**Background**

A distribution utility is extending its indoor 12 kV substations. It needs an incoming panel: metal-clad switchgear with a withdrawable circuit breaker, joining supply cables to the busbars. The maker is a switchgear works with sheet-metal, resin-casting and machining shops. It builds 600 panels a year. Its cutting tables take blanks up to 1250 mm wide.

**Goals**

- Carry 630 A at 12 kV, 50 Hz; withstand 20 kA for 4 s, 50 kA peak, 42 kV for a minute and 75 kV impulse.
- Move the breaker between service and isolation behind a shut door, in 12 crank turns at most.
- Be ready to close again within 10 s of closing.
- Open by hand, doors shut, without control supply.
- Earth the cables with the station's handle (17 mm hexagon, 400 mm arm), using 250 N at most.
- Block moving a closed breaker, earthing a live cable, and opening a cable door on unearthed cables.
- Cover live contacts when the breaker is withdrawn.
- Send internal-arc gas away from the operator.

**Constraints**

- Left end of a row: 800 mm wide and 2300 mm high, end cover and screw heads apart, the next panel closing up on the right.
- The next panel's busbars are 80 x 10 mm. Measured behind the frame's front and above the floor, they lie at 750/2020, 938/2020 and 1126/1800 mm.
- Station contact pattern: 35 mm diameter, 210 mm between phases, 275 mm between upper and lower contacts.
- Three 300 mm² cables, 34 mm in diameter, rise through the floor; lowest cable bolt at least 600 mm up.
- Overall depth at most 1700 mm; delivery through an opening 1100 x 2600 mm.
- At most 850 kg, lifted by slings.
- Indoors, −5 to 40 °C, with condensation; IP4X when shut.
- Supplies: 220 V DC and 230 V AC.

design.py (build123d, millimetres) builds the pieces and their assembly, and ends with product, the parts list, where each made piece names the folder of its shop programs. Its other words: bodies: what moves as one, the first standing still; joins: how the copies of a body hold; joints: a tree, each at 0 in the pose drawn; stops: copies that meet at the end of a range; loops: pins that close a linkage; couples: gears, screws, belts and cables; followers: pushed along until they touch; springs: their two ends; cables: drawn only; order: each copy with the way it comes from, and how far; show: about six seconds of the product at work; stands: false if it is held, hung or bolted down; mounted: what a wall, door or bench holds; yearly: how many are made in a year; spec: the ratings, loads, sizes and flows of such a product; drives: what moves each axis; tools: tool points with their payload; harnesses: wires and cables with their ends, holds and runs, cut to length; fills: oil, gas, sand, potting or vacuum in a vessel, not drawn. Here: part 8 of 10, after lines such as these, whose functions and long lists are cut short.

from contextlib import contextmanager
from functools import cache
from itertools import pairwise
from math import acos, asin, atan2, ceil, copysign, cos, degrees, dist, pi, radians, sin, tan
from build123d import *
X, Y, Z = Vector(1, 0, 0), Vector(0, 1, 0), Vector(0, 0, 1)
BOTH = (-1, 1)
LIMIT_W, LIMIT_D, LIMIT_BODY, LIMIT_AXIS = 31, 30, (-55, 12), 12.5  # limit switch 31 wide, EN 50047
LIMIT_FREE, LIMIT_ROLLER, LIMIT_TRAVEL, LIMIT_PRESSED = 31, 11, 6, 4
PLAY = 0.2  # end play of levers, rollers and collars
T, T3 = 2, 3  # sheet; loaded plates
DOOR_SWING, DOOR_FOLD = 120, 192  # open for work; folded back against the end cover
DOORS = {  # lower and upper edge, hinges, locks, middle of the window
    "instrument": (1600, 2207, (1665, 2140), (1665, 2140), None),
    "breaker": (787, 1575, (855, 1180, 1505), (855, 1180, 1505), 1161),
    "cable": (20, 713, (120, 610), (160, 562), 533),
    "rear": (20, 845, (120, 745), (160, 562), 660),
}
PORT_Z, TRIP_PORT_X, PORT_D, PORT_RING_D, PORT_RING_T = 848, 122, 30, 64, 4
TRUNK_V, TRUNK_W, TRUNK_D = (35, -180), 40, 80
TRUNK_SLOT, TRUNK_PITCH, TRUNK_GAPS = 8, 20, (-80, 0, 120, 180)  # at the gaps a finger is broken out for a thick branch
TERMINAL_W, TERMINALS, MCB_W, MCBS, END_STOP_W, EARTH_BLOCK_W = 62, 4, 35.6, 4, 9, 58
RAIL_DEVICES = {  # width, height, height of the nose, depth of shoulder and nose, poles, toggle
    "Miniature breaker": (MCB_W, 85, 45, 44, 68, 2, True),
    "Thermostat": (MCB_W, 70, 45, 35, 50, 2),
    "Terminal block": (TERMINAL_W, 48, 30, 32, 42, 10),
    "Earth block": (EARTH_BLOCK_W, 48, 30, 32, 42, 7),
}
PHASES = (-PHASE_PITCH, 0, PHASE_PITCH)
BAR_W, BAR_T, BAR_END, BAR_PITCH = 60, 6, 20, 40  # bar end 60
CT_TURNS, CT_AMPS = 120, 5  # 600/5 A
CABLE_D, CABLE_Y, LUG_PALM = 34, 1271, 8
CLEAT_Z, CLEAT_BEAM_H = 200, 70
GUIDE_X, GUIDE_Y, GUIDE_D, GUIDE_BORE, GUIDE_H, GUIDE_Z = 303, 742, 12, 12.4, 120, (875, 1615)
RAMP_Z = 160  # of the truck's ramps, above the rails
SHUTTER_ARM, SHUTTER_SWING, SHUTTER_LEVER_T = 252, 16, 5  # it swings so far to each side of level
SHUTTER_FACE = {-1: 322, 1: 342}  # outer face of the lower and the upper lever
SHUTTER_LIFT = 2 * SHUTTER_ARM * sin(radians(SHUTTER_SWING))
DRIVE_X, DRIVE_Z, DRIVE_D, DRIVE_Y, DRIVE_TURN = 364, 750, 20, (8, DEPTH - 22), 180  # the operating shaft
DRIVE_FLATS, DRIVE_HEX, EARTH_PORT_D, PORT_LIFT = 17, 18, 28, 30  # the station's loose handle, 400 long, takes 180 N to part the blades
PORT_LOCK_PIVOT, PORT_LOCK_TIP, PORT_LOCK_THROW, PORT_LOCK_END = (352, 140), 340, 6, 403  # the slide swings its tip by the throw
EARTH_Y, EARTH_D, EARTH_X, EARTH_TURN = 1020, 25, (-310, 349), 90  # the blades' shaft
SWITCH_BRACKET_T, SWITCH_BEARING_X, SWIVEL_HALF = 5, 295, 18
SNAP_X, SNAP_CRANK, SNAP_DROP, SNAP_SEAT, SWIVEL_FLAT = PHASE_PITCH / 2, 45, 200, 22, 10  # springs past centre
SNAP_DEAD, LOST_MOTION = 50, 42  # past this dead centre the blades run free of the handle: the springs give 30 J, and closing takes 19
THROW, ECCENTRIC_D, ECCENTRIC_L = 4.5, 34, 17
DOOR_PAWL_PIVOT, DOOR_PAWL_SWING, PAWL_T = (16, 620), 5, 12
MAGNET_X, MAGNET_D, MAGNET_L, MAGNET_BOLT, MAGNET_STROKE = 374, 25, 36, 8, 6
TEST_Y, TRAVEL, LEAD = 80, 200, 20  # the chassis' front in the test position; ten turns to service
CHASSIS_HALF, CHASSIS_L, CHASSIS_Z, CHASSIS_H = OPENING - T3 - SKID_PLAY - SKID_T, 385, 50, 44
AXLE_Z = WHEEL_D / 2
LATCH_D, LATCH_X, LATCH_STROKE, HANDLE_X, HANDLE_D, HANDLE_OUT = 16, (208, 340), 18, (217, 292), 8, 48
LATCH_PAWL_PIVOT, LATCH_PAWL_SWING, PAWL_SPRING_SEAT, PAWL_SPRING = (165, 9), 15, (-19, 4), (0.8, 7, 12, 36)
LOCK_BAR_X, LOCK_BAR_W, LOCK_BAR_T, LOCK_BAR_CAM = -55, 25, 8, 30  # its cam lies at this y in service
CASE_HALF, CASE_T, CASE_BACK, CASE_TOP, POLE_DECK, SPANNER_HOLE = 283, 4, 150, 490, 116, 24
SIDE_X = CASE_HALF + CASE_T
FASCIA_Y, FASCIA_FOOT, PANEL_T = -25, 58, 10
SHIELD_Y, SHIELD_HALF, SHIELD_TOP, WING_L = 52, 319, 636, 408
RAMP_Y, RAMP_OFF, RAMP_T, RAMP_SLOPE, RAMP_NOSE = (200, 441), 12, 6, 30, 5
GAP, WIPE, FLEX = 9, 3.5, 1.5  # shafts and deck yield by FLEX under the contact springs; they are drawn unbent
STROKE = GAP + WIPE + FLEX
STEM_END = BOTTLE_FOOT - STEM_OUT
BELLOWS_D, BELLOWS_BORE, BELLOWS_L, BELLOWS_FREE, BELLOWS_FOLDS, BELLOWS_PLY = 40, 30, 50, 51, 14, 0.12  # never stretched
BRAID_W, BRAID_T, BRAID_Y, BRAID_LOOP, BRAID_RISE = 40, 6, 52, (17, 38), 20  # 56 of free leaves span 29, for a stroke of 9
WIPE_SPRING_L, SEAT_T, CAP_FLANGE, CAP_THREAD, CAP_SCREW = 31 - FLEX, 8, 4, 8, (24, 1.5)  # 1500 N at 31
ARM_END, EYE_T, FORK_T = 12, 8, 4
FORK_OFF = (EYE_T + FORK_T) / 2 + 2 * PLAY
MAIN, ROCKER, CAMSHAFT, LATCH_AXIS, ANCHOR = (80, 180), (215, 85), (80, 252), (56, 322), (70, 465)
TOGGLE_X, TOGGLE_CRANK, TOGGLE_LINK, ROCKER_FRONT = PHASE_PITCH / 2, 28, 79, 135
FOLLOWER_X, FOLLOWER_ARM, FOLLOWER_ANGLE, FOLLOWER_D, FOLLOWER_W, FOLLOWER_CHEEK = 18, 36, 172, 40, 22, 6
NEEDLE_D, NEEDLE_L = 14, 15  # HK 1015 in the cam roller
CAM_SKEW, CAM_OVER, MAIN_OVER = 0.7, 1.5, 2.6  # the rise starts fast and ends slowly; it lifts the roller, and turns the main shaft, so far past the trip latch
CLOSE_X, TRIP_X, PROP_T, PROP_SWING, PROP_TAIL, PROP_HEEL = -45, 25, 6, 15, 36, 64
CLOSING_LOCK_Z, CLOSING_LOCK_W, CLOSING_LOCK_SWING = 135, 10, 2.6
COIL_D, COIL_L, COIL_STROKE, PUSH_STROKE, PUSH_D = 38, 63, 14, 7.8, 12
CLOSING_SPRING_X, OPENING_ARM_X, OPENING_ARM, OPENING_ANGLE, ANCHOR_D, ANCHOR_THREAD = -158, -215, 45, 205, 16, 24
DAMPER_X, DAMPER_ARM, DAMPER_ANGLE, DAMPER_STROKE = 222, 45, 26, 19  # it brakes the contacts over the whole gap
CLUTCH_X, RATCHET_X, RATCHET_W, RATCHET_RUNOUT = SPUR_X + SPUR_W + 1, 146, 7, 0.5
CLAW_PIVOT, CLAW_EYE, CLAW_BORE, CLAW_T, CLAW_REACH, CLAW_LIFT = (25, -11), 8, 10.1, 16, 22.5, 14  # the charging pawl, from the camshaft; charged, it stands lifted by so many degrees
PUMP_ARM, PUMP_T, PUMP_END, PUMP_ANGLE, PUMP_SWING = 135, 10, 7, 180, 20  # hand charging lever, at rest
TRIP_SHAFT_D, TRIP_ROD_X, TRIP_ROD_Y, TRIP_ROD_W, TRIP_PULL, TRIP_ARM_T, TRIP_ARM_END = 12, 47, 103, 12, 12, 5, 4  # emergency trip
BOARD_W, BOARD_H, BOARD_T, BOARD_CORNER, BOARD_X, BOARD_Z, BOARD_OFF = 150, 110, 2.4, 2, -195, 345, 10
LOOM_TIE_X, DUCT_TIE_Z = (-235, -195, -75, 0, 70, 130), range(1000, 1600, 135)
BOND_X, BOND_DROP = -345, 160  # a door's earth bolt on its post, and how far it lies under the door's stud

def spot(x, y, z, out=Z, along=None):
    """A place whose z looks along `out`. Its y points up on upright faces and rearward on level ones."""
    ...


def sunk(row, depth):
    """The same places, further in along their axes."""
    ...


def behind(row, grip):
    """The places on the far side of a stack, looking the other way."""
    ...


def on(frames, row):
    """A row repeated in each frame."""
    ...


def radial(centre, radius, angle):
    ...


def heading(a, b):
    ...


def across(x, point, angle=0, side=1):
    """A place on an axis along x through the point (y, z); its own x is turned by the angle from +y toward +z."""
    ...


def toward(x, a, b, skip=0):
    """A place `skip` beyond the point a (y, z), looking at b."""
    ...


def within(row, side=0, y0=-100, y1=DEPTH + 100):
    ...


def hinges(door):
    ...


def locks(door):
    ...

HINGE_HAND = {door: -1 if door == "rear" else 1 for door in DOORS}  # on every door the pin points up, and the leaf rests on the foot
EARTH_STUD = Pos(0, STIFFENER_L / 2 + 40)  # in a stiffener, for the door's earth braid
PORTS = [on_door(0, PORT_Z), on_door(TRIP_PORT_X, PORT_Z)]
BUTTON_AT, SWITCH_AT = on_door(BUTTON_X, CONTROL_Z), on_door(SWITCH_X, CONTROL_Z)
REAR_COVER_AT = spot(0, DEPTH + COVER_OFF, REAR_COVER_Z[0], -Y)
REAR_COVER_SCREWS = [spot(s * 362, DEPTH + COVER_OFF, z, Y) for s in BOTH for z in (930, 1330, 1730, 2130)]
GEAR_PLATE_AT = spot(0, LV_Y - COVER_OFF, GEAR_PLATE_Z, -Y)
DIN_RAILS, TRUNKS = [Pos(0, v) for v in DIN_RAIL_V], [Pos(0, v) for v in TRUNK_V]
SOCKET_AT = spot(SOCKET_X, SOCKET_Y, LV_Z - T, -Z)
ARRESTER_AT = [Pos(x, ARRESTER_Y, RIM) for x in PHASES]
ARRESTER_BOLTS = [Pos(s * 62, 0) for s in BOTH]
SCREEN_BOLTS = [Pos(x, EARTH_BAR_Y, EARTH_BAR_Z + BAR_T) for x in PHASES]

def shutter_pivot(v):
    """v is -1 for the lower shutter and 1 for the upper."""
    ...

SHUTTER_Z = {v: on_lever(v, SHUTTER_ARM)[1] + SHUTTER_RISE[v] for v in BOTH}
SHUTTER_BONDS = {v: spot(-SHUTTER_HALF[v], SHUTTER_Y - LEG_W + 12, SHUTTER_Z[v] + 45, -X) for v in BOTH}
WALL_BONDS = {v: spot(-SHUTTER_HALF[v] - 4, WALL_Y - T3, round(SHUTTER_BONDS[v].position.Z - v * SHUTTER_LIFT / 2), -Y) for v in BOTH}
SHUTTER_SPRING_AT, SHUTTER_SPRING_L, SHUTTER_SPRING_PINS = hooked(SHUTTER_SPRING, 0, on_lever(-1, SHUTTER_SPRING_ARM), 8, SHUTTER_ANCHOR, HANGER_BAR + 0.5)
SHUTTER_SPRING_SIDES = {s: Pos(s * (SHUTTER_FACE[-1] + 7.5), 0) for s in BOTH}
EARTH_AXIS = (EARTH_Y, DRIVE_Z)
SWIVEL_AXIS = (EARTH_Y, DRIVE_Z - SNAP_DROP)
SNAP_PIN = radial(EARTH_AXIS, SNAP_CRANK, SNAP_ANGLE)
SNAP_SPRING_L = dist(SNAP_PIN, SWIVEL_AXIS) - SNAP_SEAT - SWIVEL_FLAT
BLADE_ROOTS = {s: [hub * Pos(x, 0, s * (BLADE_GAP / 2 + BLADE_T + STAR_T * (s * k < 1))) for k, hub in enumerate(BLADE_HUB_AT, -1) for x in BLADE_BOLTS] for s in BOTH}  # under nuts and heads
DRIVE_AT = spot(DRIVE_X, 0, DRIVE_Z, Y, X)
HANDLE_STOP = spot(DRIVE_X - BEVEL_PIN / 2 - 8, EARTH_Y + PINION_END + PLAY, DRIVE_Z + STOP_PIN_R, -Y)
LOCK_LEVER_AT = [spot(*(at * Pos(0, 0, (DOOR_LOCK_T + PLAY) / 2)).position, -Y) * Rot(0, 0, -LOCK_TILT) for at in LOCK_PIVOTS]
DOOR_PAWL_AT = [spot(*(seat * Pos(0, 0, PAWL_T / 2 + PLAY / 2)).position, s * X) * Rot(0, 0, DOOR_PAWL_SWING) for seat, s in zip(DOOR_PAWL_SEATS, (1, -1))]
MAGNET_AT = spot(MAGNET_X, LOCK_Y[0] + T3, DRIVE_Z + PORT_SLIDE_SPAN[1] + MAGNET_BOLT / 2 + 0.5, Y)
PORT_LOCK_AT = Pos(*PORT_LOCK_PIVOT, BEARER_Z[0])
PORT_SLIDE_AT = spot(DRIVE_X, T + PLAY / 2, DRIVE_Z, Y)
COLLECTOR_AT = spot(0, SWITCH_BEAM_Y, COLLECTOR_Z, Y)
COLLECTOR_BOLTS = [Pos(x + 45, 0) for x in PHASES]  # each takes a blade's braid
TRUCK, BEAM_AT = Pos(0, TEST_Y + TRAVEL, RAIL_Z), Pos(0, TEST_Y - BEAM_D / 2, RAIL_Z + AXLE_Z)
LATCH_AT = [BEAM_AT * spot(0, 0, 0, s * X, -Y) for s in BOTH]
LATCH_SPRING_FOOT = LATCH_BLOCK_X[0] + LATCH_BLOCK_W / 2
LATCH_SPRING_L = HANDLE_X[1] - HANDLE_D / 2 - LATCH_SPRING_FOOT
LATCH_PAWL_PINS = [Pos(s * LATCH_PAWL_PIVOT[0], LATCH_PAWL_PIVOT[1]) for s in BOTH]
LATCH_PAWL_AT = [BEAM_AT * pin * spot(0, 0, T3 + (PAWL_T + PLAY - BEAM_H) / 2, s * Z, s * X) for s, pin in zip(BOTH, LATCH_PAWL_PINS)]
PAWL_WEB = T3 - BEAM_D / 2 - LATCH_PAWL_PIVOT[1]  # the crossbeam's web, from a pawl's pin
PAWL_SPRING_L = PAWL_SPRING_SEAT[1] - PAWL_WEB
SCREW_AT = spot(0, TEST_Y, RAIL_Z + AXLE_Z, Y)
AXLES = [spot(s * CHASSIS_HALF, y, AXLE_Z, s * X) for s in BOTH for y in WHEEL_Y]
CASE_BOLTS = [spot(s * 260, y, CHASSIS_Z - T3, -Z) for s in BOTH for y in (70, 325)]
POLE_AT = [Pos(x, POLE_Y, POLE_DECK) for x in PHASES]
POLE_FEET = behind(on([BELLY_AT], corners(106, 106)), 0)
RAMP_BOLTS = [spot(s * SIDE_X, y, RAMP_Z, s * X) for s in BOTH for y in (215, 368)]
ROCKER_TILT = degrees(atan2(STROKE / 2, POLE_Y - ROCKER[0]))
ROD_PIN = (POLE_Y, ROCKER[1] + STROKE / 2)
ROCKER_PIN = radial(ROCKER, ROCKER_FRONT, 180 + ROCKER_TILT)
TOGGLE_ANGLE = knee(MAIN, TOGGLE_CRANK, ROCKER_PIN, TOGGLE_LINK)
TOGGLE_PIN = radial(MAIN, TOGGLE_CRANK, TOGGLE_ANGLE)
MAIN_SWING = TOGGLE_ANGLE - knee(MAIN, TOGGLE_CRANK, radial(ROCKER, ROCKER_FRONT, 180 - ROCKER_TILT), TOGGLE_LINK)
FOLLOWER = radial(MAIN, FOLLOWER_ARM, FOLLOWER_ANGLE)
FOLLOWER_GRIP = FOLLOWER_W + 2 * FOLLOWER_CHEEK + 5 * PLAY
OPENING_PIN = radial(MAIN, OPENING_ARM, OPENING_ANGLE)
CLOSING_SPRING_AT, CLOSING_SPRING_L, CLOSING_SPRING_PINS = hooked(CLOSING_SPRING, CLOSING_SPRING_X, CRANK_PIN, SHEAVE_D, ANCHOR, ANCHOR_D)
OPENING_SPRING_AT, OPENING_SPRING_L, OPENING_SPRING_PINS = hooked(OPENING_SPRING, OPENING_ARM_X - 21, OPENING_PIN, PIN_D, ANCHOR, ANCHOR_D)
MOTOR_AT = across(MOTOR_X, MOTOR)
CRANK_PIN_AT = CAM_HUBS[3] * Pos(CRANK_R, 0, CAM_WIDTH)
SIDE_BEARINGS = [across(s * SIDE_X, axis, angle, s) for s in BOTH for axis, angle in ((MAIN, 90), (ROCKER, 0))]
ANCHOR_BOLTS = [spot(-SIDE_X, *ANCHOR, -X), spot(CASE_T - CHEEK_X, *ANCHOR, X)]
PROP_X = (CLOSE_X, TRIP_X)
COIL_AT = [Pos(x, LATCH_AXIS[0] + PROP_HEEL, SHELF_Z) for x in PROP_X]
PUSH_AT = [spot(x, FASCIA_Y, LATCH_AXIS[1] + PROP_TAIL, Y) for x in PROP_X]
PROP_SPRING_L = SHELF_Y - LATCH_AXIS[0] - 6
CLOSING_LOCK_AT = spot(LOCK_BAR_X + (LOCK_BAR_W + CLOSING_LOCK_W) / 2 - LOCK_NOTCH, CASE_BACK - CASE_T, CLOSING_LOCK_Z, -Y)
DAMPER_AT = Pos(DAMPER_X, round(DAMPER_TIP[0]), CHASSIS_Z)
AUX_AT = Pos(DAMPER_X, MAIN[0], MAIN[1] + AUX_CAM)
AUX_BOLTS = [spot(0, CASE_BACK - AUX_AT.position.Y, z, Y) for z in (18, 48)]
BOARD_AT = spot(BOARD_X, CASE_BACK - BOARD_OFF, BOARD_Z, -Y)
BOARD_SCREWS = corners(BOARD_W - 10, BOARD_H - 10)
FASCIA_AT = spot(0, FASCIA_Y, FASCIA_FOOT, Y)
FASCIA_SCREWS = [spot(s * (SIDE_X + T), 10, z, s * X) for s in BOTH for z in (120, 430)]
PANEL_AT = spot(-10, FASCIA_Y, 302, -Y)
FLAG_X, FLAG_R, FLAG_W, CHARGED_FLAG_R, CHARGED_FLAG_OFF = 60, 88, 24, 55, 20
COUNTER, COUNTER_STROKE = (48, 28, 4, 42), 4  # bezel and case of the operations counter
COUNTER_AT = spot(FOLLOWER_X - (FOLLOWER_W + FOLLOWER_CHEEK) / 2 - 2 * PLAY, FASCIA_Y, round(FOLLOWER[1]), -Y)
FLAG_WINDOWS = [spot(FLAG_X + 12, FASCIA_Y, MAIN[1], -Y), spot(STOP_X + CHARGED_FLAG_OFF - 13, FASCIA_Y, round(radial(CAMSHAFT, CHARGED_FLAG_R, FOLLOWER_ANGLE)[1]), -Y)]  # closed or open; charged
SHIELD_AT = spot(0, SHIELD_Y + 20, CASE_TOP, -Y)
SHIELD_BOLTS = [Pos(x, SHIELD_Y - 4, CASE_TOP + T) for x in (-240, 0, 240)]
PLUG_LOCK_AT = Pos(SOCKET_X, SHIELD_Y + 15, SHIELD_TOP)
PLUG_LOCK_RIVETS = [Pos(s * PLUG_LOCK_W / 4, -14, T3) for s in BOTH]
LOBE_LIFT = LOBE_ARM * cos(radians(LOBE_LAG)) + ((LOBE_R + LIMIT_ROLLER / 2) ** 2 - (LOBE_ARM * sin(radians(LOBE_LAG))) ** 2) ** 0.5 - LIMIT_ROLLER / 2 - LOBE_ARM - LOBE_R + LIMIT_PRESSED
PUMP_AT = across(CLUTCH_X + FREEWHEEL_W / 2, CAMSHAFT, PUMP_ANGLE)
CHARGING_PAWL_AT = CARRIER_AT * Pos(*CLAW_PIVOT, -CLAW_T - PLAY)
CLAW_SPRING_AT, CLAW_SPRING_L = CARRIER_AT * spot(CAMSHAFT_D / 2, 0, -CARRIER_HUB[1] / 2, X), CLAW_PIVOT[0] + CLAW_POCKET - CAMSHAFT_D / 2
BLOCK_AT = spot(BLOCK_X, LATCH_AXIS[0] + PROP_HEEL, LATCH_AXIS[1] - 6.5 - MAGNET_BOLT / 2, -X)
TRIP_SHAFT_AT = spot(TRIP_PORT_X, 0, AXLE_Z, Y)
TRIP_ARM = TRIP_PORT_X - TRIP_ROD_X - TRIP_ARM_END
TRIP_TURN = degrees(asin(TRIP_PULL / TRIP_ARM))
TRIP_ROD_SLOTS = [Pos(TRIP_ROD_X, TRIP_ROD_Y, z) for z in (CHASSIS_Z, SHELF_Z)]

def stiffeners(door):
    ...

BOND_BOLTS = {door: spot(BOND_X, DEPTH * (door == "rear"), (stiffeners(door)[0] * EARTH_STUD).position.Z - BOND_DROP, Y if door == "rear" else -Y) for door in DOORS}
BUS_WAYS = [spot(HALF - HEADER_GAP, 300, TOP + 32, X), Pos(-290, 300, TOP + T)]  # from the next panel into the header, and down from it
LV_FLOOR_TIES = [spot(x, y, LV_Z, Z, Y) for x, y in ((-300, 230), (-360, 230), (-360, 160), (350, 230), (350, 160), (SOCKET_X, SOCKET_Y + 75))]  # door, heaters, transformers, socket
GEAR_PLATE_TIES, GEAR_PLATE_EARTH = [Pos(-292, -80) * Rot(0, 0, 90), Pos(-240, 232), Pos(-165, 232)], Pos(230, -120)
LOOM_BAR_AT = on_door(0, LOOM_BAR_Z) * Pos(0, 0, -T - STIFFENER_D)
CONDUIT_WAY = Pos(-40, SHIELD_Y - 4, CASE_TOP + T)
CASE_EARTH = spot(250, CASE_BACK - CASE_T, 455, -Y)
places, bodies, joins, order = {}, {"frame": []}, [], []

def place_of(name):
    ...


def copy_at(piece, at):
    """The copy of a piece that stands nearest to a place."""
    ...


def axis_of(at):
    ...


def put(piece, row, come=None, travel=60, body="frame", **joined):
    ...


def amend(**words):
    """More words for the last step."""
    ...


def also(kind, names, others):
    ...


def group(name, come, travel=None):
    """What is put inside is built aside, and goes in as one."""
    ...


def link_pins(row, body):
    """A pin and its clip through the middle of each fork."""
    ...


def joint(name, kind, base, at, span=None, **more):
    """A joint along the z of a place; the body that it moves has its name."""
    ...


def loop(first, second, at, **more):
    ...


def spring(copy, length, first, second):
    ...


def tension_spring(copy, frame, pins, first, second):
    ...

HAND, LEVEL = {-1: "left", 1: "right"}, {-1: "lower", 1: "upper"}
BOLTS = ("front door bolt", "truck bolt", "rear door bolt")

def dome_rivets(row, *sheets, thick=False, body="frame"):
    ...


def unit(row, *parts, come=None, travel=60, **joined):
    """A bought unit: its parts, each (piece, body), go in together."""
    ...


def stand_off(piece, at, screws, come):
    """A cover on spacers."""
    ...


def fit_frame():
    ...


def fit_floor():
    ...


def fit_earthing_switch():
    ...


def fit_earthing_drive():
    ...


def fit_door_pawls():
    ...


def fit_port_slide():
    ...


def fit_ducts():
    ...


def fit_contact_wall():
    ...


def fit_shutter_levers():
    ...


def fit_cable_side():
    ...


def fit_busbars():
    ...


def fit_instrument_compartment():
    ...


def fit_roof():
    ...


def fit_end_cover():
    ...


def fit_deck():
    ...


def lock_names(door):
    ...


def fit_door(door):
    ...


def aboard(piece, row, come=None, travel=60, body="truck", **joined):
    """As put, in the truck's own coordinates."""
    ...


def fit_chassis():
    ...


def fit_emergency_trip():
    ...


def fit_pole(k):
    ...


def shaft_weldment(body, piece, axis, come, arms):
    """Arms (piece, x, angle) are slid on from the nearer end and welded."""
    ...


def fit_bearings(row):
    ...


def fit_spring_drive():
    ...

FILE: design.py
def fit_main_springs():
    with group("main springs", -Y, 120):
        aboard("Spring anchor", across(-CASE_HALF, ANCHOR))
        aboard("Closing spring", CLOSING_SPRING_AT, X, 80)
        aboard("Spring sheave", CRANK_PIN_AT, [3.3 * Plane(CLOSING_SPRING_AT).z_dir, 40 * X], body="camshaft")
        aboard("Opening spring", OPENING_SPRING_AT, -X, 80)
    aboard("Bolt M8x20", ANCHOR_BOLTS, travel=22)
    aboard("Crank pin", CRANK_PIN_AT, [-46 * X, -120 * Y], body="camshaft")  # set with thread locker, as all pivot and shoulder screws are
    aboard("Shoulder screw 10x20", across(OPENING_ARM_X - EYE_T / 2, OPENING_PIN, 0, -1), travel=32, body="main shaft")


def fit_truck():
    with group("truck", -Y, 900):
        fit_chassis()
        with group("breaker", Z, 80):
            housing = aboard("Breaker housing", Location())
            for s in BOTH:
                side = aboard(f"Breaker side {HAND[s]}", Location(), s * X, weld=housing)
                aboard("Weld nut M12", within(behind(CASE_BOLTS, T3 + CASE_T), s), -s * X, weld=side)
                aboard("Shield wing", spot(s * SIDE_X, SHIELD_Y, CASE_TOP - WING_L / 2, s * Z, s * X), s * X, weld=side)
            forks = [("Pole arm", x + s * FORK_OFF, ROCKER_TILT) for x in PHASES for s in BOTH]
            shaft_weldment("rocker shaft", "Rocker shaft", ROCKER, -Y, [*forks, *[("Rocker arm", s * TOGGLE_X, 180 + ROCKER_TILT) for s in BOTH], ("Lock finger", LOCK_BAR_X, 0)])
            aboard("Closing lock", sunk([CLOSING_LOCK_AT], -PLAY / 2), travel=160, body="closing lock")
            aboard("Pivot screw 5", CLOSING_LOCK_AT, travel=160)
            fit_spring_drive()
            cheeks = [("Follower arm", FOLLOWER_X + s * ((FOLLOWER_W + FOLLOWER_CHEEK) / 2 + 2 * PLAY), FOLLOWER_ANGLE) for s in BOTH]
            arms = [("Spring arm", OPENING_ARM_X, OPENING_ANGLE), ("Damper arm", DAMPER_X, DAMPER_ANGLE), ("Position flag", FLAG_X, 180), ("Open flag", FLAG_X - T, 180 + MAIN_SWING)]
            shaft_weldment("main shaft", "Breaker shaft", MAIN, -Y, [*cheeks, *[("Toggle crank", s * TOGGLE_X, TOGGLE_ANGLE) for s in BOTH], *arms])
            fit_bearings(SIDE_BEARINGS)
            fit_main_springs()
            roller = [across(FOLLOWER_X, FOLLOWER)]
            with group("cam roller", -Y, 80):
                ring = aboard("Cam roller", sunk(roller, FOLLOWER_W / 2), body="main shaft")
                aboard("Needle bearing", sunk(roller, NEEDLE_L / 2), body="main shaft", press=ring)
            axle = aboard("Roller pin", behind(roller, FOLLOWER_GRIP / 2), body="main shaft")
            aboard("E-clip", sunk(roller, -FOLLOWER_GRIP / 2 - 0.05), -Y, body="main shaft", snap=axle)
            aboard("Toggle link", [across(k * TOGGLE_X + s * FORK_OFF, TOGGLE_PIN, heading(TOGGLE_PIN, ROCKER_PIN)) for k in BOTH for s in BOTH], -Y, 120, "toggle links")
            link_pins([TRUCK * across(s * TOGGLE_X, pin) for s in BOTH for pin in (TOGGLE_PIN, ROCKER_PIN)], "toggle links")
            aboard("Ramp spacer", RAMP_BOLTS)
            aboard("Ramp", [across(s * (SIDE_X + RAMP_OFF + RAMP_T / 2), (0, RAMP_Z), 0, s) for s in BOTH])
            aboard("Bolt M8x25", sunk(RAMP_BOLTS, -RAMP_OFF - RAMP_T))
            unit(TRUCK * AUX_AT, ("Auxiliary switch", "truck"), ("Auxiliary plunger", "auxiliary switch"), come=-Y, travel=160)
            aboard("Bolt M6x16", on([AUX_AT], AUX_BOLTS))
            aboard("Bolt M6x16", CASE_EARTH, travel=20)
            aboard("Board standoff", sunk(on([BOARD_AT], BOARD_SCREWS), BOARD_OFF), Y, press=housing)
            aboard("Control board", BOARD_AT, travel=20)
            aboard("Pan screw M3x8", sunk(on([BOARD_AT], BOARD_SCREWS), -BOARD_T), travel=10)
            for k in range(len(PHASES)):
                fit_pole(k)
            aboard("Cap screw M10x20", sunk(on(POLE_AT, POLE_FEET), -CASE_T), travel=25)
            for k, x in enumerate(PHASES, 1):
                link_pins([TRUCK * across(x, ROD_PIN, 90, -1 if x > 0 else 1)], f"push rod {k}")
        aboard("Hex bolt M12x25", CASE_BOLTS)
        fit_emergency_trip()
        with group("shield", Z, 60):
            shield = aboard("Shield", SHIELD_AT)
            aboard("Plug lock", PLUG_LOCK_AT)
            dome_rivets(on([TRUCK * PLUG_LOCK_AT], PLUG_LOCK_RIVETS), "Shield", thick=True, body="truck")
        aboard("Bolt M6x16", SHIELD_BOLTS, travel=20)
        also("snap", aboard("Conduit fitting", CONDUIT_WAY, travel=20, snap=housing), shield)
        with group("fascia", -Y, 100):
            fascia = aboard("Fascia", FASCIA_AT)
            aboard("Operating panel", PANEL_AT, glue=fascia)
            aboard("Rating plate", spot(200, FASCIA_Y, 320, -Y), glue=fascia)
            aboard("Flag window", sunk(FLAG_WINDOWS, T), Y, glue=fascia)
            unit(TRUCK * COUNTER_AT, ("Counter", "truck"), ("Counter plunger", "counter"), travel=80, snap=fascia)
            for name, at in zip(("close button", "trip button"), PUSH_AT):
                button = aboard(name.capitalize(), at, -Y, 100, name)
                aboard("E-clip", at * Pos(0, 0, T), -Plane(at).x_dir, 14, name, snap=button)
        aboard("Button screw M6x12", FASCIA_SCREWS)
    latches = [f"{HAND[s]} latch" for s in BOTH]
    put("Latch spring", sunk(LATCH_AT, -LATCH_SPRING_FOOT), Y, 40, "crossbeam")
    pins = [put("Latch bolt", at, [-125 * s * X, 40 * Y, 60 * Z], body=latch)[0] for s, at, latch in zip(BOTH, LATCH_AT, latches)]
    put("Latch handle", LATCH_AT, -Y, body=latches, weld=pins)
    put("Pawl spring", on(LATCH_PAWL_AT, [spot(PAWL_SPRING_SEAT[0], PAWL_WEB, 0, Y)]), Y, 40, "crossbeam")
    put("Latch pawl", LATCH_PAWL_AT, Y, 40, [f"{latch} pawl" for latch in latches])
    put("Spring pin 5x40", sunk(on([BEAM_AT], LATCH_PAWL_PINS), 20), travel=60, body="crossbeam", press="Crossbeam-1")
    put("Control plug", SOCKET_AT, travel=30, snap="Control socket-1")
    amend(aside={"Plug lock-1": -TRAVEL * Y})  # plugged in the test position


fit_frame()
fit_door_pawls()
fit_floor()
fit_earthing_switch()
fit_cable_side()
fit_port_slide()
fit_door("cable")
fit_door("rear")
fit_earthing_drive()
fit_contact_wall()
fit_shutter_levers()
fit_busbars()
fit_instrument_compartment()
fit_ducts()
fit_deck()
fit_truck()
fit_door("breaker")
fit_door("instrument")
put("Trunking lid", on([GEAR_PLATE_AT], TRUNKS), snap=["Trunking-1", "Trunking-2"])
fit_roof()
fit_end_cover()
stand_off("Rear cover", REAR_COVER_AT, REAR_COVER_SCREWS, Y)

# ---- Motion

OPEN, TESTING = {"trip button": PUSH_STROKE, "main shaft": -MAIN_SWING}, {"racking screw": -360 * TRAVEL / LEAD}
DEAD = {**OPEN, **TESTING, "blocking magnet": MAGNET_STROKE}
PORT_OPEN = {**DEAD, "port slide": PORT_LIFT, "earthing blades": 0}
EARTHED = {**PORT_OPEN, "earthing handle": DRIVE_TURN}
UNLOCKED = {door: dict.fromkeys(lock_names(door), -90) for door in DOORS}
RELEASED = {**OPEN, **TESTING, **UNLOCKED["breaker"], "breaker door": -DOOR_SWING, "left latch": -LATCH_STROKE, "right latch": -LATCH_STROKE}
joints, loops, followers, springs, stops = [], [], [], [], []


def follower(name, way, *between):
    followers.append({"joint": name, "between": between, "toward": way})


def stop(name, at, *between):
    stops.append({"joint": name, "at": at, "between": between})


for door in DOORS:
    joints.append(joint(f"{door} door", "hinge", "frame", spot(*hinges(door)[0].position, HINGE_HAND[door] * Z), [-DOOR_FOLD, 0], after={**UNLOCKED[door], **(EARTHED if door in ("cable", "rear") else {})}))
    joints += [joint(name, "hinge", f"{door} door", at, [-90, 0], holds_by=[bodies[name][0].replace("insert", "housing"), bodies[name][0]]) for name, at in zip(lock_names(door), locks(door))]
joints += [
    joint("reset button", "slide", "instrument door", BUTTON_AT, [-4, 0]),
    joint("control switch", "hinge", "instrument door", SWITCH_AT, [-45, 45]),
    *[joint(f"{name} port plug", "slide", "breaker door", at, [0, 30], loose=True) for name, at in zip(("racking", "trip"), PORTS)],
]

# Racking: the crossbeam is latched to the rails, and its screw drives the truck
joints += [
    joint("crossbeam", "slide", "frame", SCREW_AT, [-TEST_Y - CHASSIS_L, 0], comes_out=True, after=RELEASED),
    *[joint(f"{HAND[s]} latch", "slide", "crossbeam", at, [-LATCH_STROKE, 0], after={**OPEN, **TESTING}) for s, at in zip(BOTH, LATCH_AT)],
    joint("racking screw", "hinge", "crossbeam", SCREW_AT, [TESTING["racking screw"], 0], after=OPEN),
    joint("truck", "slide", "crossbeam", SCREW_AT, [-TRAVEL, 0]),
    *[joint(f"wheel {k + 1}", "hinge", "truck", TRUCK * at) for k, at in enumerate(AXLES)],
]
stop("crossbeam", 0, "Crossbeam plate-1", "Rail left-1")
stop("truck", 0, "Racking nut-1", "End washer-1")
stop("truck", -TRAVEL, "Chassis-1", "Crossbeam-1")
springs += [spring(f"Latch spring-{k + 1}", LATCH_SPRING_L, "crossbeam", f"{HAND[s]} latch") for k, s in enumerate(BOTH)]
for k, (s, at) in enumerate(zip(BOTH, LATCH_PAWL_AT), 1):
    name = f"{HAND[s]} latch pawl"
    joints.append(joint(name, "hinge", "crossbeam", at, [0, LATCH_PAWL_SWING]))
    follower(name, -1, f"Latch pawl-{k}", "Chassis-1")
    stop(name, 0, f"Latch pawl-{k}", "Crossbeam-1")
    springs.append(spring(f"Pawl spring-{k}", PAWL_SPRING_L, "crossbeam", name))
joints.append(joint("closing lock", "hinge", "truck", TRUCK * CLOSING_LOCK_AT, [0, CLOSING_LOCK_SWING]))
follower("closing lock", -1, "Closing lock-1", "Lock bar-1")
stop("closing lock", 0, "Closing lock-1", "Chassis-1")

# Shutters: the truck's ramps spread the levers
for v in BOTH:
    joints.append(joint(f"{LEVEL[v]} shutter", "slide", "frame", spot(GUIDE_X, GUIDE_Y, SHUTTER_Z[v], -v * Z), [0, SHUTTER_LIFT]))
    for k, s in enumerate(BOTH):
        name = f"{LEVEL[v]} {HAND[s]}"
        joints += [
            joint(f"{name} lever", "hinge", "frame", across(s * SHUTTER_FACE[v], shutter_pivot(v), 0, -v), [0, 2 * SHUTTER_SWING]),
            joint(f"{name} roller", "hinge", f"{name} lever", place_of(bodies[f"{name} roller"][0])),
        ]
        follower(f"{name} lever", 1, bodies[f"{name} roller"][0], f"Ramp-{k + 1}")
    follower(f"{LEVEL[v]} shutter", v, "Shutter leg-2" if v > 0 else "Lower shutter-1", bodies[f"{name} lever"][-1])
springs += [tension_spring(f"Shutter spring-{k + 1}", SHUTTER_SPRING_SIDES[s], SHUTTER_SPRING_PINS, f"lower {HAND[s]} lever", "frame") for k, s in enumerate(BOTH)]

# Breaker: motor, closing spring, cam, toggle, rocker, push rods
joints += [
    joint("camshaft", "hinge", "truck", TRUCK * across(0, CAMSHAFT, 0, -1), after={"close button": PUSH_STROKE, "main shaft": MAIN_OVER}),  # the cam itself lifts the main shaft so far as it turns
    joint("charging motor", "hinge", "truck", TRUCK * MOTOR_AT),
    joint("charging gear", "hinge", "truck", TRUCK * across(CLUTCH_X, CAMSHAFT, 0, -1)),
    joint("charging pawl", "hinge", "camshaft", TRUCK * CHARGING_PAWL_AT, [-CLAW_LIFT - 3, 6]),
    joint("closing magnet", "slide", "truck", TRUCK * BLOCK_AT, [-MAGNET_STROKE, 0]),
    joint("main shaft", "hinge", "truck", TRUCK * across(0, MAIN), [-MAIN_SWING, MAIN_OVER], after={"trip button": PUSH_STROKE}, holds_by=["Trip latch-1", "Cam roller-1"]),
    joint("toggle links", "hinge", "main shaft", TRUCK * across(TOGGLE_X, TOGGLE_PIN)),
    joint("rocker shaft", "hinge", "truck", TRUCK * across(0, ROCKER), [-2 * ROCKER_TILT, 0.2]),
    joint("damper", "slide", "truck", TRUCK * DAMPER_AT, [-DAMPER_STROKE, 0]),
    joint("auxiliary switch", "slide", "truck", TRUCK * AUX_AT, [-6, 3]),
    joint("counter", "slide", "truck", TRUCK * COUNTER_AT, [-COUNTER_STROKE, 1]),
]
loops.append(loop("toggle links", "rocker shaft", TRUCK * across(TOGGLE_X, ROCKER_PIN)))
follower("charging pawl", -1, "Charging pawl-1", "Pawl pin-2", "Ratchet sleeve-1", "Pawl carrier-1")
springs.append(spring("Charging pawl spring-1", CLAW_SPRING_L, "camshaft", "charging pawl"))
follower("damper", 1, "Damper rod-1", "Damper arm-1")
follower("auxiliary switch", -1, "Auxiliary plunger-1", "Damper arm-1")
follower("counter", -1, "Counter plunger-1", "Follower arm-1")
springs += [tension_spring("Closing spring-1", TRUCK, CLOSING_SPRING_PINS, "camshaft", "truck"), tension_spring("Opening spring-1", TRUCK, OPENING_SPRING_PINS, "main shaft", "truck")]
for k, (latch, button) in enumerate((("closing", "close"), ("trip", "trip"))):
    joints += [
        joint(f"{latch} latch", "hinge", "truck", TRUCK * across(PROP_X[k], LATCH_AXIS), [-PROP_SWING, 0]),
        joint(f"{button} button", "slide", "truck", TRUCK * PUSH_AT[k], [0, PUSH_STROKE], holds_by="hand"),
        joint(f"{latch} coil", "slide", "truck", TRUCK * COIL_AT[k], [-COIL_STROKE, 0]),
    ]
    follower(f"{latch} latch", 1, f"{latch.capitalize()} latch-1", f"{button.capitalize()} button-1", f"Coil plunger-{k + 1}", *["Trip rod-1"] * k)
    springs.append(spring(f"Latch return spring-{k + 1}", PROP_SPRING_L, f"{latch} latch", "truck"))

for k, pole in enumerate(POLE_AT, 1):
    joints += [joint(f"push rod {k}", "slide", "truck", TRUCK * pole, [-STROKE, 0.3]), joint(f"moving contact {k}", "slide", "truck", TRUCK * pole, [-GAP, 0])]
    loops.append(loop("rocker shaft", f"push rod {k}", TRUCK * across(pole.position.X, ROD_PIN), type="slot", along=[0, *radial((0, 0), 1, ROCKER_TILT)]))
    follower(f"moving contact {k}", 1, f"Stem pin-{k}", f"Rod cap-{k}")
    springs.append({"copy": f"Flexible link-{k}", "from": ["truck", (TRUCK * pole * Pos(8, BRAID_Y, STEM_END)).position], "to": [f"moving contact {k}", (TRUCK * pole * Pos(8, 0, STEM_END)).position]})  # its leaves bend
    springs += [spring(f"Contact spring-{k}", WIPE_SPRING_L, f"push rod {k}", f"moving contact {k}"), spring(f"Bellows-{k}", BELLOWS_L, "truck", f"moving contact {k}")]
    stop(f"moving contact {k}", 0, f"Moving arc contact-{k}", f"Fixed arc contact-{k}")

# By hand: charging lever and emergency trip
joints += [
    joint("charging lever", "hinge", "truck", TRUCK * PUMP_AT, [-PUMP_SWING, 0], holds_by="hand"),
    joint("emergency trip", "hinge", "truck", TRUCK * TRIP_SHAFT_AT, [-TRIP_TURN, 0], holds_by="hand"),
    joint("trip rod", "slide", "truck", TRUCK * TRIP_ROD_SLOTS[0], [-TRIP_PULL, 0]),
]
loops.append(loop("trip rod", "emergency trip", TRUCK * spot(TRIP_PORT_X - TRIP_ARM, TRIP_ROD_Y, AXLE_Z, Y), type="slot", along=X))
for end in (-PUMP_SWING, 0):
    stop("charging lever", end, "Charging lever-1", "Fascia-1")

# Limit switches, each with what works it and how far that presses it as drawn
for name, base, cam, pressed in (("earthed", "frame", "Stop bar-2", 0), ("service", "truck", "Lock bar-1", LIMIT_PRESSED), ("test", "truck", "Lock bar-1", 0), ("charged", "truck", "Camshaft collar-1", LOBE_LIFT)):
    plunger = bodies[f"{name} switch"][0]
    joints.append(joint(f"{name} switch", "slide", base, place_of(plunger) * spot(0, LIMIT_FREE, LIMIT_AXIS, Y), [pressed - LIMIT_TRAVEL, pressed]))
    follower(f"{name} switch", 1, plunger, cam)

# Earthing switch and its bolts
joints += [
    joint("blocking magnet", "slide", "frame", MAGNET_AT, [0, MAGNET_STROKE]),
    joint("port slide", "slide", "frame", Pos(PORT_SLIDE_AT.position), [0, PORT_LIFT], holds_by="hand", after=DEAD),
    joint("port lock", "hinge", "frame", PORT_LOCK_AT, [0, degrees(PORT_LOCK_THROW / PORT_LOCK_PIVOT[1])]),
    joint("earthing handle", "hinge", "frame", DRIVE_AT, [0, DRIVE_TURN], after=PORT_OPEN),
    joint("bevel wheel", "hinge", "frame", across(SWITCH_BEARING_X, EARTH_AXIS), [0, EARTH_TURN], after=PORT_OPEN),
    joint("earthing blades", "hinge", "bevel wheel", across(SWITCH_BEARING_X, EARTH_AXIS), [0, LOST_MOTION], after={**DEAD, "port slide": PORT_LIFT, "earthing handle": DRIVE_TURN - 2 * LOST_MOTION}),  # how far they are ahead of the wheel
]
followers.append({"joint": "port lock", "between": ["Port lock-1", "Port slide-1"], "pushed": True})
stop("earthing handle", 0, "Spring pin 8x50-1", copy_at("Cap screw M10x20", HANDLE_STOP))
for end in (0, EARTH_TURN):
    stop("bevel wheel", end, "Stop bar-1", "Switch beam-1")
for end in (0, LOST_MOTION):
    stop("earthing blades", end, "Spring pin 8x40-1", "Bevel wheel-1")
for k, s in enumerate(BOTH):
    swivel, rod = f"{HAND[s]} snap swivel", f"{HAND[s]} snap rod"
    joints += [joint(swivel, "hinge", "frame", across(s * SNAP_X, SWIVEL_AXIS)), joint(rod, "slide", swivel, toward(s * SNAP_X, SNAP_PIN, SWIVEL_AXIS), [0, dist(SNAP_PIN, SWIVEL_AXIS) + SNAP_CRANK - SNAP_DROP])]
    loops.append(loop(rod, "earthing blades", across(s * SNAP_X, SNAP_PIN)))
    springs.append(spring(f"Snap spring-{k + 1}", SNAP_SPRING_L, rod, swivel))
for k, (door, at) in enumerate(zip(("cable", "rear"), DOOR_PAWL_AT), 1):
    joints.append(joint(f"{door} door pawl", "hinge", "frame", at, [-DOOR_PAWL_SWING, 0]))
    follower(f"{door} door pawl", -1, f"Door pawl-{k}", f"Door hook-{k}")
for name, at in zip(BOLTS, LOCK_LEVER_AT):
    joints.append(joint(name, "hinge", "frame", at))
    loops.append(loop(name, "earthing handle", spot(DRIVE_X + THROW, at.position.Y, DRIVE_Z, Y), type="slot", along=Plane(at).y_dir))

# ---- Wiring: helpers

harnesses = []
CONTROL, CURRENT, MAINS, NEUTRAL = "1 mm2 flex grey", "2.5 mm2 flex black", "1.5 mm2 flex brown", "1.5 mm2 flex blue"
PLUS, MINUS, EARTH = "1 mm2 flex red", "1 mm2 flex white", "{} mm2 flex green-yellow".format
SHANKS = {"ferrule": 5, "ring": 14, "screw": 2, "spade": 16}  # the stiff length of a wire's end
DRESSED, SLEEVED, DRESS_R = {"dressed": True}, {"cover": "grey braid"}, 10


def point(at, x=0, y=0, z=0):
    return (at * Pos(x, y, z)).position


def poles(copy, at, count=2, pitch=7, by="ferrule"):
    """A row of terminals along the x of a place; the wires leave along its z."""
    pins = {str(k + 1): point(at, (k - (count - 1) / 2) * pitch) for k in range(count)}
    return {"on": copy, "by": by, "at": at.position, "out": Plane(at).z_dir, "row": Plane(at).x_dir, "pins": pins}


def leads(copy, at, count=2):
    """A unit's own wires, at a place in its coordinates."""
    return poles(copy, place_of(copy) * at, count, 3, "lead")


def eye(piece, m, at, out):
    """A ring terminal under a nut or a bolt's head."""
    return {"on": copy_at(piece, at), "by": f"ring M{m}", "at": at.position, "out": out.normalized(), "row": axis_of(at)}


def rail_poles(copy, side, used=2):
    """The upper (1) or lower (-1) terminals of a device on a DIN rail, as many as are used from the left."""
    w, h, _, shoulder, _, count, *_ = RAIL_DEVICES[copy.rpartition("-")[0]]
    return poles(copy, place_of(copy) * spot((used / count - 1) * w / 2, side * h / 2, 0.55 * shoulder, side * Y, X), used, w / count)


def back_poles(copy, depth, count=2, pitch=7, x=0, way=X):
    """The terminals on the back of a device in the door."""
    return poles(copy, place_of(copy) * spot(x, 0, -depth, -Z, way), count, pitch)


def switch_poles(name, count=2):
    """The terminals of a limit switch, at its cable entry."""
    copy = bodies[f"{name} switch"][0].replace("plunger", "switch")
    return poles(copy, place_of(copy) * spot(0, LIMIT_BODY[0], LIMIT_D / 2, -Y), count, 4, "screw")


def ties(name, copy, row, lift, **words):
    """Cable ties, numbered from 1; the bundle's middle lies `lift` over each place."""
    return {f"{name}{k}": {"tie": copy, "at": point(at, z=lift), "along": Plane(at).x_dir, **words} for k, at in enumerate(row, 1)}


def down(name, first, last=1):
    """A row of ties, counted down."""
    return [f"{name}{k}" for k in range(first, last - 1, -1)]


def trunk_runs(trunk, ends, *groups):
    """Breakouts and runs of a slotted duct. Each breakout has a group of ends, with the x of the slot by which their wires leave."""
    middle = place_of(trunk) * Pos(0, 0, TRUNK_D / 2)
    forks = {f"fork{k}": {"at": point(middle, min(slots.values()) - TRUNK_PITCH), "along": X} for k, slots in enumerate(groups, 1)}
    runs = [[*forks, {"in": trunk}]]
    for fork, slots in zip(forks, groups):
        runs += [[fork, point(middle, x), point(middle, x, copysign(TRUNK_W, ends[name]["at"].Z - middle.position.Z)), name, DRESSED] for name, x in slots.items()]
    return forks, runs


def net(name, wire, amps, *chains):
    """Wires from each pin of a chain to the next."""
    return [[name, a, b, wire, amps] for chain in chains for a, b in pairwise(chain.split())]


def free_length(first, guides, last, dressed):
    """The length from an end or hold over the guides to the next: of a smooth curve, or of straight stretches bent by hand."""
    points, ways = [first["at"], *guides, last["at"]], []
    for k, near, station in ((0, 1, first), (-1, -2, last)):
        if "out" in station:
            ways.append(station["out"])
            points[k] += station["out"] * SHANKS.get(station.get("by", "ferrule").split()[0], 0)
        else:
            ways.append(station["along"] * (1 if station["along"].dot(points[near] - points[k]) > 0 else -1))
    if not dressed:
        return ceil(Edge.make_spline(points, [ways[0], -ways[1]]).length + 0.2)
    legs = [b - a for a, b in pairwise(points)]
    turns = [radians(a.get_angle(b)) for a, b in pairwise(legs)]
    return ceil(sum(leg.length for leg in legs) - DRESS_R * sum(2 * tan(turn / 2) - turn for turn in turns) + 0.2)


def harness(name, after, ends, holds, runs, *nets):
    """A run lists ends, holds and guide points, and may close with its cover or duct. A number before a stop sets the length up to it."""
    stations, laid = {**ends, **holds}, []
    for first, *rest in runs:
        words, via, guides, length = rest.pop() if isinstance(rest[-1], dict) else {}, [first], [], None
        for item in rest:
            if isinstance(item, str):
                via += [length or free_length(stations[via[-1]], guides, stations[item], "in" in words or "dressed" in words), *guides, item]
                guides, length = [], None
            elif isinstance(item, int):
                length = item
            else:
                guides.append(Vector(item))
        laid.append({"via": via, **words})
    harnesses.append({"name": name, "after": after, "ends": ends, "holds": holds, "runs": laid, "wires": sum(nets, [])})


# ---- Wiring: harnesses

# The nets on the four terminal blocks, each from its left, and on the control plug from pin 1
RAIL_NETS = (
    ("HEAT", "N", "R+", "R-"),
    ("M+", "M-", "C+", "C-", "CLOSE", "TRIP", "CLOSED", "OPEN", "CHARGED", "TEST"),
    ("SERVICE", "EARTHED", "U1", "U2", "U3", "DEAD"),
    ("I1", "I2", "I3", "IN", "A1", "A2", "A3", "AN"),
)
PLUG_NETS = ("PE", *RAIL_NETS[1], "SERVICE")
RAIL = {name: f"x{k}.{pin}" for k, row in enumerate(RAIL_NETS, 1) for pin, name in enumerate(row, 1)}
PLUG = {name: f"plug.{pin}" for pin, name in enumerate(PLUG_NETS, 1)}


def control(name, *chains, amps=0.1):
    return net(name, {"+": PLUS, "-": MINUS}.get(name[-1], CONTROL), amps, *chains)


def wire_earth_bonds():
    for k, nut in enumerate(behind(BLADE_ROOTS[-1][::2], 0), 1):
        bolt = COLLECTOR_AT * COLLECTOR_BOLTS[-k] * Pos(0, 0, BAR_T)
        ends = {"blade": eye("Flange nut M8", 8, nut, -Y), "bar": eye("Bolt M8x20", 8, bolt, -2 * X - 3 * Z)}
        harness(f"Earthing flex L{k}", "Bevel wheel-1", ends, {}, [["blade", 340, point(bolt, 25, -110, 50), "bar"]], net("PE", EARTH(70), 0, "blade.1 bar.1"))
        ends = {"screen": leads(f"Cable end-{k}", spot(0, -CABLE_D / 2, CLEAT_Z + 70, -Y), 1), "bar": eye("Bolt M8x16", 8, SCREEN_BOLTS[k - 1], Y)}
        harness(f"Cable screen L{k}", ends["bar"]["on"], ends, {}, [["screen", 240, "bar"]], net("PE", EARTH(25), 0, "screen.1 bar.1"))
        ends = {"foot": eye("Bolt M8x16", 8, ARRESTER_AT[k - 1] * ARRESTER_BOLTS[1] * Pos(0, 0, T3), X + 2 * Y), "bar": eye("Bolt M8x16", 8, SCREEN_BOLTS[k - 1], X)}  # to the screen of the cable that it guards
        harness(f"Arrester earth L{k}", ends["foot"]["on"], ends, {}, [["foot", point(SCREEN_BOLTS[k - 1], 74, -22, 8), "bar"]], net("PE", EARTH(16), 0, "foot.1 bar.1"))
    for v in BOTH:
        ends = {"shutter": eye("Pan screw M5x10", 5, SHUTTER_BONDS[v], 3 * Z + (v < 0) * Y), "wall": eye("Bolt M6x16", 6, WALL_BONDS[v], Z)}
        crown = (ends["shutter"]["at"] + ends["wall"]["at"]) / 2 + 95 * Z
        harness(f"Bond of the {LEVEL[v]} shutter", ends["wall"]["on"], ends, {}, [["shutter", 210, crown, "wall"]], net("PE", EARTH(4), 0, "shutter.1 wall.1"))
    for door in DOORS:
        stud = stiffeners(door)[0] * EARTH_STUD * Pos(0, 0, T)
        ends = {"door": eye("Flange nut M5", 5, stud, -Z), "post": eye("Bolt M6x16", 6, BOND_BOLTS[door], X + 2 * Z)}
        ends["post"]["after"] = ends["post"]["on"]  # the braid hangs on the post until the door comes
        harness(f"Bond of the {door} door", f"@{door} door", ends, {}, [["door", 240, point(stud, z=60) - BOND_DROP / 2 * Z, "post"]], net("PE", EARTH(6), 0, "door.1 post.1"))


def wire_control_bus():
    """From the next panel through the header, down to the miniature breakers."""
    ends = {f"q{k}": rail_poles(f"Miniature breaker-{k}", 1) for k in range(1, MCBS + 1)}
    ends["bus"] = {"by": "open", "at": point(BUS_WAYS[0], z=20), "out": -X, "row": Y, "pitch": 3}
    holds = ties("plate", "Gear plate-1", on([GEAR_PLATE_AT], GEAR_PLATE_TIES[1:]), 6.5)
    holds |= {f"pad{k}": {"by": "glue", "on": "Header-1", "at": point(BUS_WAYS[1], x, z=5), "along": X} for k, x in enumerate((580, 355, 130), 1)}
    inlet, outlet, plate = point(BUS_WAYS[0], z=-30), BUS_WAYS[1].position, holds["plate1"]["at"]
    runs = [
        ["bus", inlet, inlet + (-50, 0, -25), "pad1", "pad2", "pad3", outlet + (100, 0, 5), outlet + (50, 0, 45), outlet + 45 * Z, (outlet.X, outlet.Y, plate.Z - 30), (outlet.X + 10, plate.Y - 15, plate.Z), "plate1", DRESSED | SLEEVED],
        ["plate1", "plate2", "q4"],
        ["plate1", "q1"],
        *[[f"q{k}", ends[f"q{k}"]["at"] + (MCB_W / 2, -8, 34), f"q{k + 1}"] for k in (1, 2)],
    ]
    harness(
        "Control bus", "Lid pillar-1", ends, holds, runs,
        net("DC+", "2.5 mm2 flex red", 1, "bus.1 q1.1 q2.1 q3.1"),
        net("DC-", "2.5 mm2 flex white", 1, "bus.2 q1.2 q2.2 q3.2"),
        net("AC L", MAINS, 0.5, "bus.3 q4.1"),
        net("AC N", NEUTRAL, 0.5, "bus.4 q4.2"),
    )


def wire_door_loom():
    """The upper trunking, and from there over the hinge to all that the instrument door carries."""
    ends = {f"x{k}": rail_poles(f"Terminal block-{k}", 1, len(row)) for k, row in enumerate(RAIL_NETS, 1)}
    ends |= {f"q{k}": rail_poles(f"Miniature breaker-{k}", -1) for k in range(1, MCBS + 1)}
    ends["thermostat"] = rail_poles("Thermostat-1", -1)
    devices = {  # by the tie at which their wires leave the loom
        2: {"inputs": back_poles("Protection relay-1", 185, 4, 12, 0, Y), "relay": back_poles("Protection relay-1", 185, 9, 7, 40, Y), "display": back_poles("State display-1", 92, 8, 7, 40, Y)},
        3: {"meter1": back_poles("Ammeter-1", 67, pitch=40), "yellow": back_poles("Yellow lamp-1", 42), "reset": back_poles("Reset button-1", 45)},
        4: {"green": back_poles("Green lamp-1", 42), "switch": back_poles("Control switch-1", 70, 3, 6)},
        5: {"meter2": back_poles("Ammeter-2", 67, pitch=40), "red": back_poles("Red lamp-1", 42)},
        6: {"meter3": back_poles("Ammeter-3", 67, pitch=40), "indicator": back_poles("Voltage indicator-1", 75, 7), **{f"link{k}": back_poles(f"Trip link-{k}", 25, 2, 22, way=Y) for k in (1, 2)}},
    }
    holds, runs = trunk_runs("Trunking-1", ends, {"q1": -210}, {"q2": -170}, {"q3": -130}, {"q4": -90, "x1": -90}, {"thermostat": -50}, {"x2": 0}, {"x3": 30, "x4": 115})
    holds |= ties("plate", "Gear plate-1", on([GEAR_PLATE_AT], GEAR_PLATE_TIES[:1]), 11)
    holds |= ties("floor", "Instrument floor-1", LV_FLOOR_TIES[:1], 11) | ties("bar", "Loom bar-1", behind(on([LOOM_BAR_AT], [Pos(x, 0) for x in LOOM_TIE_X]), T3), 9)
    fork, plate = holds["fork1"]["at"], holds["plate1"]["at"]
    runs.append(["fork1", (plate.X, fork.Y, fork.Z), plate + 40 * Z, "plate1", DRESSED | SLEEVED])
    runs.append(["plate1", "floor1", 580, holds["floor1"]["at"] + (0, -160, 90), *[f"bar{k + 1}" for k in range(len(LOOM_TIE_X))], SLEEVED])
    for k, lot in devices.items():
        ends |= lot
        for name, end in lot.items():
            branch, back = holds[f"bar{k}"]["at"] + 24 * X, end["at"] + 30 * Y
            corners = [(branch.X, back.Y, branch.Z + copysign(15, back.Z - branch.Z))] + [(branch.X, back.Y, back.Z)] * (back.X - branch.X > 3 * DRESS_R)
            runs.append([f"bar{k}", branch, *corners, back, name, DRESSED | SLEEVED])
    through_rail = {
        "R+": "relay.1 display.1", "R-": "relay.2 display.2", "C+": "relay.3 reset.1 switch.1 indicator.5", "C-": "relay.4 display.3 yellow.2 green.2 red.2 indicator.6",
        "CLOSE": "switch.2 link2.2", "TRIP": "switch.3 link1.2", "CLOSED": "relay.5 display.4 red.1", "OPEN": "display.5 green.1", "CHARGED": "yellow.1",
        "TEST": "display.6", "SERVICE": "display.7", "EARTHED": "display.8", "U1": "indicator.1", "U2": "indicator.2", "U3": "indicator.3", "DEAD": "indicator.7",
    }
    ends["earth"] = eye("Flange nut M5", 5, stiffeners("instrument")[0] * EARTH_STUD * Pos(0, 0, T), Z)
    runs.append(["bar1", *[ends["earth"]["at"] + guide for guide in ((25, 35, 52), (3, 12, 55), (0, 4, 34))], "earth"])
    harness(
        "Door loom", "@instrument door", ends, holds, runs,
        *[control(f"{name}{pole}", f"q{k}.{pin} {RAIL[name + pole]}", amps=0.5) for k, name in enumerate("RCM", 1) for pin, pole in enumerate("+-", 1)],
        net("L", MAINS, 0.5, "q4.1 thermostat.1"),
        net("HEAT", MAINS, 0.5, f"thermostat.2 {RAIL['HEAT']}"),
        net("N", NEUTRAL, 0.5, f"q4.2 {RAIL['N']}"),
        *[control(name, f"{RAIL[name]} {chain}") for name, chain in through_rail.items()],
        control("RESET", "reset.2 relay.6"),
        control("PROTECTION TRIP", "relay.7 link1.1"),
        control("RECLOSE", "relay.8 link2.1"),
        net("PE", EARTH(1.5), 0, "earth.1 relay.9 indicator.4"),
        *[net(name, CURRENT, CT_AMPS, f"{RAIL[name]} inputs.{k}") for k, name in enumerate(RAIL_NETS[3][:4], 1)],
        *[net(f"A{k}", CURRENT, CT_AMPS, f"{RAIL[f'A{k}']} meter{k}.1") for k in (1, 2, 3)],
        net("AN", CURRENT, 0, f"{RAIL['AN']} meter1.2 meter2.2 meter3.2"),
    )
